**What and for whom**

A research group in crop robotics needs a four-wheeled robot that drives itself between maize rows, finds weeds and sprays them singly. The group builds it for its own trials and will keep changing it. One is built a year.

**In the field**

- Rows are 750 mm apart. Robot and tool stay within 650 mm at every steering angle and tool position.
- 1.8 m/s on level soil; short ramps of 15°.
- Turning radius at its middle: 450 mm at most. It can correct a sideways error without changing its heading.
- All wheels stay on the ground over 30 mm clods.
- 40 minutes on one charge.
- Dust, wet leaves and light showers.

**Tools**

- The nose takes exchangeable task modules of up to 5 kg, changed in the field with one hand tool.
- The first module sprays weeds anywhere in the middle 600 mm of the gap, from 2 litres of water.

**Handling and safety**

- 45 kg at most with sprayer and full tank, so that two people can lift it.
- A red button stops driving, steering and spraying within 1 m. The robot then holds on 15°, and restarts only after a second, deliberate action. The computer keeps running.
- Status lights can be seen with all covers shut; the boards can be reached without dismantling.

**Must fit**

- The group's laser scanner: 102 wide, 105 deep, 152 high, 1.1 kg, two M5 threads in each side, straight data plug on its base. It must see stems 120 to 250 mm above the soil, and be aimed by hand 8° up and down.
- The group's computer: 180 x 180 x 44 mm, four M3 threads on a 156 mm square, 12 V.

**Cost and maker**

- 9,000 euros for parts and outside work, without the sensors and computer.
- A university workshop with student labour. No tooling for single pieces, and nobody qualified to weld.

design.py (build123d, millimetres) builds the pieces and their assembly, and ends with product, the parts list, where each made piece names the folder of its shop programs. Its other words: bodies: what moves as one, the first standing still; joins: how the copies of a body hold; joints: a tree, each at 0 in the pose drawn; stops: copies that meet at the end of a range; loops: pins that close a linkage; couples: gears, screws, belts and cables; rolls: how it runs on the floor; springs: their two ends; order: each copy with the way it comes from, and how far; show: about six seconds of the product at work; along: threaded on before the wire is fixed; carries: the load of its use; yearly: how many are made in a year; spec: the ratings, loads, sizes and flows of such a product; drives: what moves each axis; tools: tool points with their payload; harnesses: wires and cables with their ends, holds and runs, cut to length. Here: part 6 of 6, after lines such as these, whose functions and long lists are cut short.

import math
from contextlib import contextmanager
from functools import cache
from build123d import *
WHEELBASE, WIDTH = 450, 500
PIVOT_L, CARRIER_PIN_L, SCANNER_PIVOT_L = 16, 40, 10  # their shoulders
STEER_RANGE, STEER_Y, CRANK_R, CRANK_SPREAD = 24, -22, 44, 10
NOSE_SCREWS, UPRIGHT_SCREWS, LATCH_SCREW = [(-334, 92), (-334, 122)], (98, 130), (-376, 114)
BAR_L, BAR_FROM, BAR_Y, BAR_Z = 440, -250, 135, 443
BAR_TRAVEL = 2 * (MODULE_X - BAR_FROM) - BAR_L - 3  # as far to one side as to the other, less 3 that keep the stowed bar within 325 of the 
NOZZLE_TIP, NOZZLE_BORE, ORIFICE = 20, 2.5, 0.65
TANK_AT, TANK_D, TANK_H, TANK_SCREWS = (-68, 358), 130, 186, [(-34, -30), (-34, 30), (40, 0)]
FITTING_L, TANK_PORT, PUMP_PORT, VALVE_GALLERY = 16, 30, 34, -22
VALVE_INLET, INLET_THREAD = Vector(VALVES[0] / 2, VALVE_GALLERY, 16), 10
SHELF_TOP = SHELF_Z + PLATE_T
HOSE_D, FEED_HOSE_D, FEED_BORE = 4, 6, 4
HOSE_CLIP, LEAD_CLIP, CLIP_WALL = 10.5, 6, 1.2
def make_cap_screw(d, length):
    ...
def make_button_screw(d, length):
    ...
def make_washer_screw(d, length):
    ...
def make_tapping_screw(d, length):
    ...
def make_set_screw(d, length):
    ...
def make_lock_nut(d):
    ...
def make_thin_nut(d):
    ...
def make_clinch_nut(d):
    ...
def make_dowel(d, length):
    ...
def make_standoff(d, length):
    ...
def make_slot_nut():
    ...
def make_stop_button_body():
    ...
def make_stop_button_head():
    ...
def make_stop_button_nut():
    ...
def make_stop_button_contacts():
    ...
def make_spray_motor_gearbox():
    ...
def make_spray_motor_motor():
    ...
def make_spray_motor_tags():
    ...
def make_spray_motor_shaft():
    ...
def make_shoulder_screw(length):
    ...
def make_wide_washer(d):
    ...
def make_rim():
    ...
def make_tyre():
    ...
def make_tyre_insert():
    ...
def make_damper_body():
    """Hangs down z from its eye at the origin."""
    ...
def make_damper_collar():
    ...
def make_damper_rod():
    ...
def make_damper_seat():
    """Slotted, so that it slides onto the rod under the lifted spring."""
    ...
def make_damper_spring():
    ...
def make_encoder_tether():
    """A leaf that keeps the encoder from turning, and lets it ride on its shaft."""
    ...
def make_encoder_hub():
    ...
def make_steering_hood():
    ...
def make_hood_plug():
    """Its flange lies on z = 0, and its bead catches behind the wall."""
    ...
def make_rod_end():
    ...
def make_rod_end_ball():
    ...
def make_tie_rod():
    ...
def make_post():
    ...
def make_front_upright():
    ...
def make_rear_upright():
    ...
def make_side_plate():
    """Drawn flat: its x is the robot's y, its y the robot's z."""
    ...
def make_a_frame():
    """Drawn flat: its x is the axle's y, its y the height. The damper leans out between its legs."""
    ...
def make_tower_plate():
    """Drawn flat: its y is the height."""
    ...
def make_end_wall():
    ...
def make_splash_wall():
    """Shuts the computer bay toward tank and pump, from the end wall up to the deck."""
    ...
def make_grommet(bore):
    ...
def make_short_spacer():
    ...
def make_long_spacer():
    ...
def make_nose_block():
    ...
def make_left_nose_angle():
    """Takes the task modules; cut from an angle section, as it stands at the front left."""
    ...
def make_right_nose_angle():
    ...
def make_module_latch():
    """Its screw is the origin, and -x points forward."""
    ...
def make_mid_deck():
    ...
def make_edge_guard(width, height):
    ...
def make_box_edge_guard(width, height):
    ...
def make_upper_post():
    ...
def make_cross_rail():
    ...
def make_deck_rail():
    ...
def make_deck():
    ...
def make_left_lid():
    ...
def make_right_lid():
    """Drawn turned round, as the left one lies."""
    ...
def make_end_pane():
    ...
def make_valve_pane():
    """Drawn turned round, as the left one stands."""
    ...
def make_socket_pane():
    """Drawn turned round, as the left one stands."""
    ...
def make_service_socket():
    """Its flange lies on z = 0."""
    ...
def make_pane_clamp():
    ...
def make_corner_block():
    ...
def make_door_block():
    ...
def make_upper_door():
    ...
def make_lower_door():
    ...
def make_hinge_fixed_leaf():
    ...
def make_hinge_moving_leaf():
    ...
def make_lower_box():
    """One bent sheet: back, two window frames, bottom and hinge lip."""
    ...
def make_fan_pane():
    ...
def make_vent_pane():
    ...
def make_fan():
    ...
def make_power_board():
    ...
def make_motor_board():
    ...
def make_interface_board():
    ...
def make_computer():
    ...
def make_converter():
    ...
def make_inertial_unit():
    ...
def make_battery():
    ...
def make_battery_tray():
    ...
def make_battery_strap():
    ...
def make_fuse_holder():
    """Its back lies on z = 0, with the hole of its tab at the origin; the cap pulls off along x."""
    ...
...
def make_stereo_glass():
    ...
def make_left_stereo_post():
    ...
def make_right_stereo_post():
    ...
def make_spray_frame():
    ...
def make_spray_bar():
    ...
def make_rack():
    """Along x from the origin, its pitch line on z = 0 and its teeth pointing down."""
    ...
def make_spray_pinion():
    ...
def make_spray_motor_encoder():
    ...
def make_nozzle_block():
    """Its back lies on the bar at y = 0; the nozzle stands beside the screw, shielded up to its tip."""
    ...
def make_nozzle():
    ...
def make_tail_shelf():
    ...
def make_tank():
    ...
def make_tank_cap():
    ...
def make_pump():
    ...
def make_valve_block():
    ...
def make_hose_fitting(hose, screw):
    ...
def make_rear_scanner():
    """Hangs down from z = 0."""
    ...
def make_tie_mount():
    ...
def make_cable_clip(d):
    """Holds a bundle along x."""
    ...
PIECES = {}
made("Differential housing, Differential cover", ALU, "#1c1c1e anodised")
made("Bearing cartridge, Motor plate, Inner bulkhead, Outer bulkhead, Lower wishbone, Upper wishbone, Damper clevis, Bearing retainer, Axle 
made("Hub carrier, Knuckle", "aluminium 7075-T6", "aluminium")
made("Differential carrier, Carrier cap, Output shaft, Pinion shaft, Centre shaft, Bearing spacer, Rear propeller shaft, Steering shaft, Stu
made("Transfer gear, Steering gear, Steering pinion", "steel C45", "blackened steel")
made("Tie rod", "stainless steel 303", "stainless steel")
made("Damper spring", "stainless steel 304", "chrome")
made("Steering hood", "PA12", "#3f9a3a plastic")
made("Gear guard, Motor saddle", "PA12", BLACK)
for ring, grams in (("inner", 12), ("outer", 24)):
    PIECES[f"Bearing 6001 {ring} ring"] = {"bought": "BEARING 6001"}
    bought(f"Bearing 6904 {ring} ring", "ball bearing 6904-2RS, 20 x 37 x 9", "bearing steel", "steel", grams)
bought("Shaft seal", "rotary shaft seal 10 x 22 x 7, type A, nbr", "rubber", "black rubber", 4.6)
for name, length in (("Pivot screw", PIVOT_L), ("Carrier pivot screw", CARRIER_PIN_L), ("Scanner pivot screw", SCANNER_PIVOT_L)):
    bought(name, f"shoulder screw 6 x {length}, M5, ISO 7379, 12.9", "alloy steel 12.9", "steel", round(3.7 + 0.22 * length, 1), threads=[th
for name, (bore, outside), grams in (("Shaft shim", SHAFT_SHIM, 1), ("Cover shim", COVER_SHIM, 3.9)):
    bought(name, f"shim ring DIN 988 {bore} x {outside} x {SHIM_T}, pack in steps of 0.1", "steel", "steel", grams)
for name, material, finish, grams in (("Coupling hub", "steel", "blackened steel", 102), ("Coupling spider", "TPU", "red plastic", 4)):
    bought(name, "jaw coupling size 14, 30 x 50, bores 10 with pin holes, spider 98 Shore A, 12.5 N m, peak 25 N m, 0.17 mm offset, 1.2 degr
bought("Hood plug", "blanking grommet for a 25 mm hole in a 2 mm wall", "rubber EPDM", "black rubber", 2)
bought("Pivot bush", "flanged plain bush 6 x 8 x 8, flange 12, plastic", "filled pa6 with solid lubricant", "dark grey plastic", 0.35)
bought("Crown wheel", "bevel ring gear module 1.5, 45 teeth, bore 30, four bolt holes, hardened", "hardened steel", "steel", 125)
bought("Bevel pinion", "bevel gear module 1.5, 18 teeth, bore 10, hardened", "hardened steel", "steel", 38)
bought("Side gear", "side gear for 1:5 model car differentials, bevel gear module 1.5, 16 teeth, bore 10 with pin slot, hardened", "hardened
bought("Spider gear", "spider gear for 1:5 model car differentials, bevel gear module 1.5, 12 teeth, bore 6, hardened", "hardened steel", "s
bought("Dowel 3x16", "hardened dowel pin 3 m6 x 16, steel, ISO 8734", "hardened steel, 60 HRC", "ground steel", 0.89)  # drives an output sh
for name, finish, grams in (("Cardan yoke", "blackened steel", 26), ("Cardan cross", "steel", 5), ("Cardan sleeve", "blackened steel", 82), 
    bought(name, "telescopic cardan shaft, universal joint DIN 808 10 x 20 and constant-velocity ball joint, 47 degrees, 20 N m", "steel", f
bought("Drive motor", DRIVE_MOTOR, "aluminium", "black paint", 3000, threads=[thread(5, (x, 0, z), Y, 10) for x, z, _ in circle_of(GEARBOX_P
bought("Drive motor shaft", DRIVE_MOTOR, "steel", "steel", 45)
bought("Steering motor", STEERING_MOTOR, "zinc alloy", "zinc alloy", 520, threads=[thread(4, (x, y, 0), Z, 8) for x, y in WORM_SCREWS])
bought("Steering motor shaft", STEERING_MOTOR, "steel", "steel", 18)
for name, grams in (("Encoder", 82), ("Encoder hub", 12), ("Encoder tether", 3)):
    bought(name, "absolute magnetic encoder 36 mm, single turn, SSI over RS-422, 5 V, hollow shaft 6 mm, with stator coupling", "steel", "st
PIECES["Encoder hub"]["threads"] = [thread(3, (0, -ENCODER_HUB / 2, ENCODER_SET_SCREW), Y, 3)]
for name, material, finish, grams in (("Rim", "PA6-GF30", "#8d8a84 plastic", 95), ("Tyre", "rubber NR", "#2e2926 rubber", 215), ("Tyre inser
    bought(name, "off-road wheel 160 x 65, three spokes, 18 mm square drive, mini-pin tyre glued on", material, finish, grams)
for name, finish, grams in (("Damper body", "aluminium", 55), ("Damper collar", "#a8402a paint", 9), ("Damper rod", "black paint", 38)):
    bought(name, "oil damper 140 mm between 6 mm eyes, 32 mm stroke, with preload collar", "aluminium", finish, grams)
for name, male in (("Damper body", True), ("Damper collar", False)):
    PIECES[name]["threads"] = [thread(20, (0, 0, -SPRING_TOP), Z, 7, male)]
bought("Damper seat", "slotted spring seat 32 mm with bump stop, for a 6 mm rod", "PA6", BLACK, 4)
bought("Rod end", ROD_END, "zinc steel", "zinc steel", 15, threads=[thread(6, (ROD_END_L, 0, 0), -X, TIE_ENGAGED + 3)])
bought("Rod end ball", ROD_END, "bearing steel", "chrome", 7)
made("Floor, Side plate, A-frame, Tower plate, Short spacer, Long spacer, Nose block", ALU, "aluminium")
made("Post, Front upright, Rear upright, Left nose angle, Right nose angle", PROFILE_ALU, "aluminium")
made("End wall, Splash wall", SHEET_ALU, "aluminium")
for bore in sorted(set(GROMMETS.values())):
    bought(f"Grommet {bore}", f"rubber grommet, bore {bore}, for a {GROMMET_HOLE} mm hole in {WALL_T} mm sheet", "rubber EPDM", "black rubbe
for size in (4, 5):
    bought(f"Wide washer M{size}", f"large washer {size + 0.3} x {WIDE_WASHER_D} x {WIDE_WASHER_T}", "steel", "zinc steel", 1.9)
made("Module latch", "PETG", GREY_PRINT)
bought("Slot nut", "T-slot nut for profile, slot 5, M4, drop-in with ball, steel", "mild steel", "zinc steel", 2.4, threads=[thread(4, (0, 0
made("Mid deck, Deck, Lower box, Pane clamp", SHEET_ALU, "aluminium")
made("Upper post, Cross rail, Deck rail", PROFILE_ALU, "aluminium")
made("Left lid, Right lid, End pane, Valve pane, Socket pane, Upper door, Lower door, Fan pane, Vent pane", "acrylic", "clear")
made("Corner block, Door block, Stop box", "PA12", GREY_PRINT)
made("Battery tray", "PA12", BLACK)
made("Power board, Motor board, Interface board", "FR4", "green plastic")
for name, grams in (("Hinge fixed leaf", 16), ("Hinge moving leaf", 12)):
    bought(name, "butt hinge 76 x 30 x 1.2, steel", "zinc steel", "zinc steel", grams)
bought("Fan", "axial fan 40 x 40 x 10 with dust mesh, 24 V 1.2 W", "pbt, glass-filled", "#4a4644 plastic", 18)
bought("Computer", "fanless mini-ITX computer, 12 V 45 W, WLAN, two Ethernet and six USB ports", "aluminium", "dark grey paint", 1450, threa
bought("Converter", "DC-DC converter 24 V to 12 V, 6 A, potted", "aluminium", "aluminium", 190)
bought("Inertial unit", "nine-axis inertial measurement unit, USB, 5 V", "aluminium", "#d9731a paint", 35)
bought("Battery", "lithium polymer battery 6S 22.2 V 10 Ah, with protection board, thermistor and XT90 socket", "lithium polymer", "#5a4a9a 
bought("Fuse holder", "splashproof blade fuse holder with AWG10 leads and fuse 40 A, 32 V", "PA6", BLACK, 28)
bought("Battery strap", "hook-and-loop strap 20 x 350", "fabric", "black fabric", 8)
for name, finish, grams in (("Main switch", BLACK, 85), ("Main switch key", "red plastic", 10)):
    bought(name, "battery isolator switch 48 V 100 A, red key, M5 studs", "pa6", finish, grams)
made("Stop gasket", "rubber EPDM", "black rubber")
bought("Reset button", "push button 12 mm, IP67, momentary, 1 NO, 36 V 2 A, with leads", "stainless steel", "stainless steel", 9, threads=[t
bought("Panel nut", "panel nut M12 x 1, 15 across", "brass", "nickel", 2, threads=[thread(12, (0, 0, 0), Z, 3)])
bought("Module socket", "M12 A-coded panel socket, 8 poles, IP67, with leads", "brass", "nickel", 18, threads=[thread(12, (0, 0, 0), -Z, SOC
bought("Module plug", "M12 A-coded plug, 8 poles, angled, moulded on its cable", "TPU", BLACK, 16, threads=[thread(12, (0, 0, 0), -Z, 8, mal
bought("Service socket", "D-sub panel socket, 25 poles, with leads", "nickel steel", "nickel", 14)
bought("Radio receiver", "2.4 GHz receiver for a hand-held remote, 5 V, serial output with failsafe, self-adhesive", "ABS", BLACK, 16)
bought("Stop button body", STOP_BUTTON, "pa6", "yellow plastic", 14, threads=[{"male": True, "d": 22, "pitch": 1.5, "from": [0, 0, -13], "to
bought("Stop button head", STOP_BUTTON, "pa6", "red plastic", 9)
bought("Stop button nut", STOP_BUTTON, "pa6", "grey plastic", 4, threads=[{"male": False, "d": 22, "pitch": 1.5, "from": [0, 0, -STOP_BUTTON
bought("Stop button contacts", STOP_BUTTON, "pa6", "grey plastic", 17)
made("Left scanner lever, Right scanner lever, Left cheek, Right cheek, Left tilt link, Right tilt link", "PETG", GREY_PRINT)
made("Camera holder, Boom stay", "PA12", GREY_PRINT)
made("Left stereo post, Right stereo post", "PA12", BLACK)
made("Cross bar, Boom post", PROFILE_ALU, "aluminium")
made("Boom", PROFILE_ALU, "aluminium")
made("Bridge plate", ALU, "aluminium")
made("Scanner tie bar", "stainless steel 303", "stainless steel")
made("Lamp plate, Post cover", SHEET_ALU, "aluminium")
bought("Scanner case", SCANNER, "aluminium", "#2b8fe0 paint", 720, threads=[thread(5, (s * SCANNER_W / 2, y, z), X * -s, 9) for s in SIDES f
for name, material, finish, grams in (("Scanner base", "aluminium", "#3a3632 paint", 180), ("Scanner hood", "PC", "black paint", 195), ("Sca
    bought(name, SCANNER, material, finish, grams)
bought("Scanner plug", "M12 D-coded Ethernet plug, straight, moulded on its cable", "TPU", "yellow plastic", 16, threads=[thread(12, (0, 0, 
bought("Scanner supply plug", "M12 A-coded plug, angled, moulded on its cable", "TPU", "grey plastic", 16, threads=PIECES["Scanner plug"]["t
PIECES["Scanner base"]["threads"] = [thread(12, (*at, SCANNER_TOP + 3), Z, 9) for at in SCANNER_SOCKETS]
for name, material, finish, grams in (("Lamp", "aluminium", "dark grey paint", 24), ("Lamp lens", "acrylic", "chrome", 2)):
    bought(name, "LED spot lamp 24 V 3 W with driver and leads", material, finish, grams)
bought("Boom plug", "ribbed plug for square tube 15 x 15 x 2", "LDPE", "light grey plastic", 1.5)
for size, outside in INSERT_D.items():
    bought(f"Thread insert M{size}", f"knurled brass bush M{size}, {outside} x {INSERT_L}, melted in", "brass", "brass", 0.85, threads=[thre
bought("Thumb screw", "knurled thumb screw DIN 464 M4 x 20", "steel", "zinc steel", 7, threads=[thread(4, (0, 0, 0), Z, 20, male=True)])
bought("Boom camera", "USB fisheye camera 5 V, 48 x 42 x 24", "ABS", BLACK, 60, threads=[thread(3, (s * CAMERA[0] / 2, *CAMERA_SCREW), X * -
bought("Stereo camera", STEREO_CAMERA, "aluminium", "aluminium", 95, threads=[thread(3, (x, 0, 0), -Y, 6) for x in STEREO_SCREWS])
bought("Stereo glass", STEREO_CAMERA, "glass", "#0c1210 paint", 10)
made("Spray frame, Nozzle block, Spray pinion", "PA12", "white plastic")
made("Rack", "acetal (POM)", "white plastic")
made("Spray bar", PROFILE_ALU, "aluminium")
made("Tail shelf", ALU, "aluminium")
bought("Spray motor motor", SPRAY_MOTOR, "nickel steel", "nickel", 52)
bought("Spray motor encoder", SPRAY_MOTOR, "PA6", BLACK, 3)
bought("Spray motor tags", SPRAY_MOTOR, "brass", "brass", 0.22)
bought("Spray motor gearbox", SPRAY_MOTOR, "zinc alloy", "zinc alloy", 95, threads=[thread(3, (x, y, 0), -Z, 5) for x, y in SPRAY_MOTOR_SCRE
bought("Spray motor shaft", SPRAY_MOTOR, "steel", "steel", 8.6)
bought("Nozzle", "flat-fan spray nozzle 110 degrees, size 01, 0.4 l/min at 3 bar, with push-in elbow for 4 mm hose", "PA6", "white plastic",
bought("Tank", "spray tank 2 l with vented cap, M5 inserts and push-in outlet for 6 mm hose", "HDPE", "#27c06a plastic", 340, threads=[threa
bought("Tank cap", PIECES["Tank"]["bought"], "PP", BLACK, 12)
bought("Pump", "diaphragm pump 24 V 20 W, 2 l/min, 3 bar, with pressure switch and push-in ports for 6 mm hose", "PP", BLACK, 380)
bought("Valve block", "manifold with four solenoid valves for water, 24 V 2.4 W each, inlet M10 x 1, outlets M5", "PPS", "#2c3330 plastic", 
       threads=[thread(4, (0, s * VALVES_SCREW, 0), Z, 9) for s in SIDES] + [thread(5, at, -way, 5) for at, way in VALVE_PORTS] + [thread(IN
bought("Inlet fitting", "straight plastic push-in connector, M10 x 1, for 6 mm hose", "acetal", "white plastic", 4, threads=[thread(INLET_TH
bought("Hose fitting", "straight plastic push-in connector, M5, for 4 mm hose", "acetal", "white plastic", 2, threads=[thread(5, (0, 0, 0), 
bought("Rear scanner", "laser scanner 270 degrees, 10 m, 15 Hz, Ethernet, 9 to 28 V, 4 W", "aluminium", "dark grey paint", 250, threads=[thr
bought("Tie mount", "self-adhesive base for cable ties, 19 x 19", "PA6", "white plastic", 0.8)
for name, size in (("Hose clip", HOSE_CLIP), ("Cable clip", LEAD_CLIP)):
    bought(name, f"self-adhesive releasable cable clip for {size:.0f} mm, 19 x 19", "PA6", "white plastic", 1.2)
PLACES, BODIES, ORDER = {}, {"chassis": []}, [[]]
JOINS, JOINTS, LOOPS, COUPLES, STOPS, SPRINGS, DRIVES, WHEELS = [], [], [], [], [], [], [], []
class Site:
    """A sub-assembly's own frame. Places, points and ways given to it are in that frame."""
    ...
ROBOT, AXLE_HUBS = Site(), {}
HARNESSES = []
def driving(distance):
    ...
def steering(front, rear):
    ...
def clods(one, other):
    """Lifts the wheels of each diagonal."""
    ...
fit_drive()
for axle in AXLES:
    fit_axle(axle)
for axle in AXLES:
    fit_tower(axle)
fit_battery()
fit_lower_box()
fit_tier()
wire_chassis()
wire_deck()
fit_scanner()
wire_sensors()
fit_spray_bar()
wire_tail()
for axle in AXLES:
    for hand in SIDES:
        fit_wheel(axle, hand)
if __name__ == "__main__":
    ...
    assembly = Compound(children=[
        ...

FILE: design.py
        *[at * make_encoder_tether() for at in PLACES["Encoder tether"]],  # Encoder tether
        *[at * make_encoder_hub() for at in PLACES["Encoder hub"]],  # Encoder hub
        *[at * make_set_screw(3, 3) for at in PLACES["Set screw M3x3"]],  # Set screw M3x3
        *[at * make_button_screw(3, 6) for at in PLACES["Button screw M3x6"]],  # Button screw M3x6
        *[at * make_tie_rod() for at in PLACES["Tie rod"]],  # Tie rod
        *[at * make_thin_nut(6) for at in PLACES["Thin nut M6"]],  # Thin nut M6
        *[at * make_rod_end() for at in PLACES["Rod end"]],  # Rod end
        *[at * make_rod_end_ball() for at in PLACES["Rod end ball"]],  # Rod end ball
        *[at * make_cap_screw(5, 25) for at in PLACES["Cap screw M5x25"]],  # Cap screw M5x25
        *[at * make_steering_hood() for at in PLACES["Steering hood"]],  # Steering hood
        *[at * make_hood_plug() for at in PLACES["Hood plug"]],  # Hood plug
        *[at * make_post() for at in PLACES["Post"]],  # Post
        *[at * make_slot_nut() for at in PLACES["Slot nut"]],  # Slot nut
        *[at * make_side_plate() for at in PLACES["Side plate"]],  # Side plate
        *[at * make_washer_screw(4, 10) for at in PLACES["Washer screw M4x10"]],  # Washer screw M4x10
        *[at * make_front_upright() for at in PLACES["Front upright"]],  # Front upright
        *[at * make_nose_block() for at in PLACES["Nose block"]],  # Nose block
        *[at * make_dowel(6, 30) for at in PLACES["Dowel 6x30"]],  # Dowel 6x30
        *[at * make_wide_washer(4) for at in PLACES["Wide washer M4"]],  # Wide washer M4
        *[at * make_button_screw(4, 35) for at in PLACES["Button screw M4x35"]],  # Button screw M4x35
        *[at * make_right_nose_angle() for at in PLACES["Right nose angle"]],  # Right nose angle
        *[at * make_module_latch() for at in PLACES["Module latch"]],  # Module latch
        *[at * make_left_nose_angle() for at in PLACES["Left nose angle"]],  # Left nose angle
        *[at * make_rear_upright() for at in PLACES["Rear upright"]],  # Rear upright
        *[at * make_tower_plate() for at in PLACES["Tower plate"]],  # Tower plate
        *[at * make_end_wall() for at in PLACES["End wall"]],  # End wall
        *[at * make_cap_screw(6, 90) for at in PLACES["Cap screw M6x90"]],  # Cap screw M6x90
        *[at * make_short_spacer() for at in PLACES["Short spacer"]],  # Short spacer
        *[at * make_damper_body() for at in PLACES["Damper body"]],  # Damper body
        *[at * make_damper_collar() for at in PLACES["Damper collar"]],  # Damper collar
        *[at * make_damper_rod() for at in PLACES["Damper rod"]],  # Damper rod
        *[at * make_damper_spring() for at in PLACES["Damper spring"]],  # Damper spring
        *[at * make_damper_seat() for at in PLACES["Damper seat"]],  # Damper seat
        *[at * make_long_spacer() for at in PLACES["Long spacer"]],  # Long spacer
        *[at * make_lock_nut(6) for at in PLACES["Lock nut M6"]],  # Lock nut M6
        *[at * make_cap_screw(6, 30) for at in PLACES["Cap screw M6x30"]],  # Cap screw M6x30
        *[at * make_a_frame() for at in PLACES["A-frame"]],  # A-frame
        *[at * make_cap_screw(4, 20) for at in PLACES["Cap screw M4x20"]],  # Cap screw M4x20
        *[at * make_cap_screw(4, 25) for at in PLACES["Cap screw M4x25"]],  # Cap screw M4x25
        *[at * make_battery_tray() for at in PLACES["Battery tray"]],  # Battery tray
        *[at * make_battery() for at in PLACES["Battery"]],  # Battery
        *[at * make_battery_strap() for at in PLACES["Battery strap"]],  # Battery strap
        *[at * make_fuse_holder() for at in PLACES["Fuse holder"]],  # Fuse holder
        *[at * make_washer_screw(4, 8) for at in PLACES["Washer screw M4x8"]],  # Washer screw M4x8
        *[at * make_lower_box() for at in PLACES["Lower box"]],  # Lower box
        *[at * make_clinch_nut(3) for at in PLACES["Clinch nut M3"]],  # Clinch nut M3
        *[at * make_box_edge_guard(78, 19) for at in PLACES["Box edge guard 78x19"]],  # Box edge guard 78x19
        *[at * make_standoff(3, 10) for at in PLACES["Standoff M3x10"]],  # Standoff M3x10
        *[at * make_power_board() for at in PLACES["Power board"]],  # Power board
        *[at * make_fan_pane() for at in PLACES["Fan pane"]],  # Fan pane
        *[at * make_door_block() for at in PLACES["Door block"]],  # Door block
        *[at * make_thread_insert(4) for at in PLACES["Thread insert M4"]],  # Thread insert M4
        *[at * make_vent_pane() for at in PLACES["Vent pane"]],  # Vent pane
        *[at * make_radio_receiver() for at in PLACES["Radio receiver"]],  # Radio receiver
        *[at * make_fan() for at in PLACES["Fan"]],  # Fan
        *[at * make_button_screw(3, 20) for at in PLACES["Button screw M3x20"]],  # Button screw M3x20
        *[at * make_lock_nut(3) for at in PLACES["Lock nut M3"]],  # Lock nut M3
        *[at * make_mid_deck() for at in PLACES["Mid deck"]],  # Mid deck
        *[at * make_edge_guard(66, 54) for at in PLACES["Edge guard 66x54"]],  # Edge guard 66x54
        *[at * make_edge_guard(66, 70) for at in PLACES["Edge guard 66x70"]],  # Edge guard 66x70
        *[at * make_edge_guard(36, 36) for at in PLACES["Edge guard 36x36"]],  # Edge guard 36x36
        *[at * make_edge_guard(95, 24) for at in PLACES["Edge guard 95x24"]],  # Edge guard 95x24
        *[at * make_upper_post() for at in PLACES["Upper post"]],  # Upper post
        *[at * make_corner_block() for at in PLACES["Corner block"]],  # Corner block
        *[at * make_tapping_screw(2.9, 9.5) for at in PLACES["Tapping screw 2.9x9.5"]],  # Tapping screw 2.9x9.5
        *[at * make_motor_board() for at in PLACES["Motor board"]],  # Motor board
        *[at * make_interface_board() for at in PLACES["Interface board"]],  # Interface board
        *[at * make_computer() for at in PLACES["Computer"]],  # Computer
        *[at * make_converter() for at in PLACES["Converter"]],  # Converter
        *[at * make_inertial_unit() for at in PLACES["Inertial unit"]],  # Inertial unit
        *[at * make_tie_mount() for at in PLACES["Tie mount"]],  # Tie mount
        *[at * make_cross_rail() for at in PLACES["Cross rail"]],  # Cross rail
        *[at * make_deck_rail() for at in PLACES["Deck rail"]],  # Deck rail
        *[at * make_wide_washer(5) for at in PLACES["Wide washer M5"]],  # Wide washer M5
        *[at * make_splash_wall() for at in PLACES["Splash wall"]],  # Splash wall
        *[at * make_grommet(6) for at in PLACES["Grommet 6"]],  # Grommet 6
        *[at * make_grommet(4.5) for at in PLACES["Grommet 4.5"]],  # Grommet 4.5
        *[at * make_deck() for at in PLACES["Deck"]],  # Deck
        *[at * make_clinch_nut(4) for at in PLACES["Clinch nut M4"]],  # Clinch nut M4
        *[at * make_module_socket() for at in PLACES["Module socket"]],  # Module socket
        *[at * make_panel_nut() for at in PLACES["Panel nut"]],  # Panel nut
        *[at * make_stop_gasket() for at in PLACES["Stop gasket"]],  # Stop gasket
        *[at * make_reset_button() for at in PLACES["Reset button"]],  # Reset button
        *[at * make_button_screw(5, 35) for at in PLACES["Button screw M5x35"]],  # Button screw M5x35
        *[at * make_stop_box() for at in PLACES["Stop box"]],  # Stop box
        *[at * make_stop_button_body() for at in PLACES["Stop button body"]],  # Stop button body
        *[at * make_stop_button_head() for at in PLACES["Stop button head"]],  # Stop button head
        *[at * make_stop_button_nut() for at in PLACES["Stop button nut"]],  # Stop button nut
        *[at * make_stop_button_contacts() for at in PLACES["Stop button contacts"]],  # Stop button contacts
        *[at * make_end_pane() for at in PLACES["End pane"]],  # End pane
        *[at * make_valve_pane() for at in PLACES["Valve pane"]],  # Valve pane
        *[at * make_socket_pane() for at in PLACES["Socket pane"]],  # Socket pane
        *[at * make_service_socket() for at in PLACES["Service socket"]],  # Service socket
        *[at * make_pane_clamp() for at in PLACES["Pane clamp"]],  # Pane clamp
        *[at * make_right_lid() for at in PLACES["Right lid"]],  # Right lid
        *[at * make_main_switch() for at in PLACES["Main switch"]],  # Main switch
        *[at * make_main_switch_key() for at in PLACES["Main switch key"]],  # Main switch key
        *[at * make_lock_nut(4) for at in PLACES["Lock nut M4"]],  # Lock nut M4
        *[at * make_left_lid() for at in PLACES["Left lid"]],  # Left lid
        *[at * make_cross_bar() for at in PLACES["Cross bar"]],  # Cross bar
        *[at * make_bridge_plate() for at in PLACES["Bridge plate"]],  # Bridge plate
        *[at * make_boom_post() for at in PLACES["Boom post"]],  # Boom post
        *[at * make_post_cover() for at in PLACES["Post cover"]],  # Post cover
        *[at * make_boom_stay() for at in PLACES["Boom stay"]],  # Boom stay
        *[at * make_lamp_plate() for at in PLACES["Lamp plate"]],  # Lamp plate
        *[at * make_lamp() for at in PLACES["Lamp"]],  # Lamp
        *[at * make_lamp_lens() for at in PLACES["Lamp lens"]],  # Lamp lens
        *[at * make_scanner_case() for at in PLACES["Scanner case"]],  # Scanner case
        *[at * make_scanner_base() for at in PLACES["Scanner base"]],  # Scanner base
        *[at * make_scanner_hood() for at in PLACES["Scanner hood"]],  # Scanner hood
        *[at * make_scanner_display() for at in PLACES["Scanner display"]],  # Scanner display
        *[at * make_right_scanner_lever() for at in PLACES["Right scanner lever"]],  # Right scanner lever
        *[at * make_thread_insert(5) for at in PLACES["Thread insert M5"]],  # Thread insert M5
        *[at * make_left_scanner_lever() for at in PLACES["Left scanner lever"]],  # Left scanner lever
        *[at * make_scanner_tie_bar() for at in PLACES["Scanner tie bar"]],  # Scanner tie bar
        *[at * make_button_screw(3, 12) for at in PLACES["Button screw M3x12"]],  # Button screw M3x12
        *[at * make_right_cheek() for at in PLACES["Right cheek"]],  # Right cheek
        *[at * make_shoulder_screw(SCANNER_PIVOT_L) for at in PLACES["Scanner pivot screw"]],  # Scanner pivot screw
        *[at * make_right_tilt_link() for at in PLACES["Right tilt link"]],  # Right tilt link
        *[at * make_left_cheek() for at in PLACES["Left cheek"]],  # Left cheek
        *[at * make_left_tilt_link() for at in PLACES["Left tilt link"]],  # Left tilt link
        *[at * make_washer_screw(4, 12) for at in PLACES["Washer screw M4x12"]],  # Washer screw M4x12
        *[at * make_scanner_supply_plug() for at in PLACES["Scanner supply plug"]],  # Scanner supply plug
        *[at * make_scanner_plug() for at in PLACES["Scanner plug"]],  # Scanner plug
        *[at * make_boom() for at in PLACES["Boom"]],  # Boom
        *[at * make_cap_screw(6, 65) for at in PLACES["Cap screw M6x65"]],  # Cap screw M6x65
        *[at * make_camera_holder() for at in PLACES["Camera holder"]],  # Camera holder
        *[at * make_boom_camera() for at in PLACES["Boom camera"]],  # Boom camera
        *[at * make_thumb_screw() for at in PLACES["Thumb screw"]],  # Thumb screw
        *[at * make_boom_plug() for at in PLACES["Boom plug"]],  # Boom plug
        *[at * make_right_stereo_post() for at in PLACES["Right stereo post"]],  # Right stereo post
        *[at * make_stereo_camera() for at in PLACES["Stereo camera"]],  # Stereo camera
        *[at * make_stereo_glass() for at in PLACES["Stereo glass"]],  # Stereo glass
        *[at * make_button_screw(3, 10) for at in PLACES["Button screw M3x10"]],  # Button screw M3x10
        *[at * make_left_stereo_post() for at in PLACES["Left stereo post"]],  # Left stereo post
        *[at * make_valve_block() for at in PLACES["Valve block"]],  # Valve block
        *[at * make_hose_fitting(HOSE_D, 5) for at in PLACES["Hose fitting"]],  # Hose fitting
        *[at * make_hose_fitting(FEED_HOSE_D, INLET_THREAD) for at in PLACES["Inlet fitting"]],  # Inlet fitting
        *[at * make_tail_shelf() for at in PLACES["Tail shelf"]],  # Tail shelf
        *[at * make_rear_scanner() for at in PLACES["Rear scanner"]],  # Rear scanner
        *[at * make_pump() for at in PLACES["Pump"]],  # Pump
        *[at * make_cap_screw(4, 8) for at in PLACES["Cap screw M4x8"]],  # Cap screw M4x8
        *[at * make_tank() for at in PLACES["Tank"]],  # Tank
        *[at * make_tank_cap() for at in PLACES["Tank cap"]],  # Tank cap
        *[at * make_spray_frame() for at in PLACES["Spray frame"]],  # Spray frame
        *[at * make_spray_motor_gearbox() for at in PLACES["Spray motor gearbox"]],  # Spray motor gearbox
        *[at * make_spray_motor_shaft() for at in PLACES["Spray motor shaft"]],  # Spray motor shaft
        *[at * make_spray_motor_motor() for at in PLACES["Spray motor motor"]],  # Spray motor motor
        *[at * make_spray_motor_tags() for at in PLACES["Spray motor tags"]],  # Spray motor tags
        *[at * make_spray_motor_encoder() for at in PLACES["Spray motor encoder"]],  # Spray motor encoder
        *[at * make_spray_pinion() for at in PLACES["Spray pinion"]],  # Spray pinion
        *[at * make_spray_bar() for at in PLACES["Spray bar"]],  # Spray bar
        *[at * make_cap_screw(4, 5) for at in PLACES["Cap screw M4x5"]],  # Cap screw M4x5
        *[at * make_rack() for at in PLACES["Rack"]],  # Rack
        *[at * make_nozzle_block() for at in PLACES["Nozzle block"]],  # Nozzle block
        *[at * make_nozzle() for at in PLACES["Nozzle"]],  # Nozzle
        *[at * make_scanner_supply_plug() for at in PLACES["Module plug"]],  # Module plug
        *[at * make_cable_clip(HOSE_CLIP) for at in PLACES["Hose clip"]],  # Hose clip
        *[at * make_cable_clip(LEAD_CLIP) for at in PLACES["Cable clip"]],  # Cable clip
        *[at * make_upper_door() for at in PLACES["Upper door"]],  # Upper door
        *[at * make_hinge_fixed_leaf() for at in PLACES["Hinge fixed leaf"]],  # Hinge fixed leaf
        *[at * make_hinge_moving_leaf() for at in PLACES["Hinge moving leaf"]],  # Hinge moving leaf
        *[at * make_lower_door() for at in PLACES["Lower door"]],  # Lower door
        *[at * make_rim() for at in PLACES["Rim"]],  # Rim
        *[at * make_tyre() for at in PLACES["Tyre"]],  # Tyre
        *[at * make_tyre_insert() for at in PLACES["Tyre insert"]],  # Tyre insert
        *[at * make_lock_nut(8) for at in PLACES["Lock nut M8"]],  # Lock nut M8
    ])

product = {
    "name": "Four-wheel-steered maize-row field robot",
    "yearly": 1,
    "pieces": PIECES,
    "bodies": BODIES,
    "joins": JOINS,
    "joints": JOINTS,
    "loops": LOOPS,
    "couples": COUPLES,
    "stops": STOPS,
    "springs": SPRINGS,
    "drives": DRIVES,
    "rolls": {"along": [0, -1, 0], "wheels": WHEELS},
    "harnesses": HARNESSES,
    "order": ORDER[0],
    "tools": [{"on": "Left nose angle-1", "at": [0, *LATCH_SCREW], "payload_kg": 5}, {"on": "Spray bar-1", "at": [0, BAR_Y, BAR_Z], "payload_kg": 0.5}],
    "carries": [{"on": ["Left nose angle-1", "Right nose angle-1"], "newtons": 50}, {"on": ["Tank-1"], "newtons": 20}],  # a task module, and two litres of water
    "show": [
        {"move": driving(250), "seconds": 1.3},  # along the row
        {"move": {"spray bar": BAR_TRAVEL}, "seconds": 0.9},
        {"move": {**driving(375), "spray bar": 0, **clods(10, 0)}, "seconds": 0.9},
        {"move": {**driving(500), **clods(0, 10)}, "seconds": 0.7},
        {"move": {**steering(STEER_RANGE, -STEER_RANGE), **clods(0, 0)}, "seconds": 0.8},  # lock for the headland turn
        {"move": steering(-STEER_RANGE, -STEER_RANGE), "seconds": 0.8},  # crab
        {"move": {**steering(0, 0), **driving(560)}, "seconds": 0.8},
    ],
    "spec": {"grams": 40000,
             "size": [None, WIDTH, None], "volts": 24, "run_hours": 0.67,
             "flows": [{"of": "water", "in": [*TANK_AT, SHELF_TOP + TANK_PORT], "out": Site(PLACES["Nozzle"][0]).point((0, 0, NOZZLE_TIP - 2)), "bore": 1}]},
}
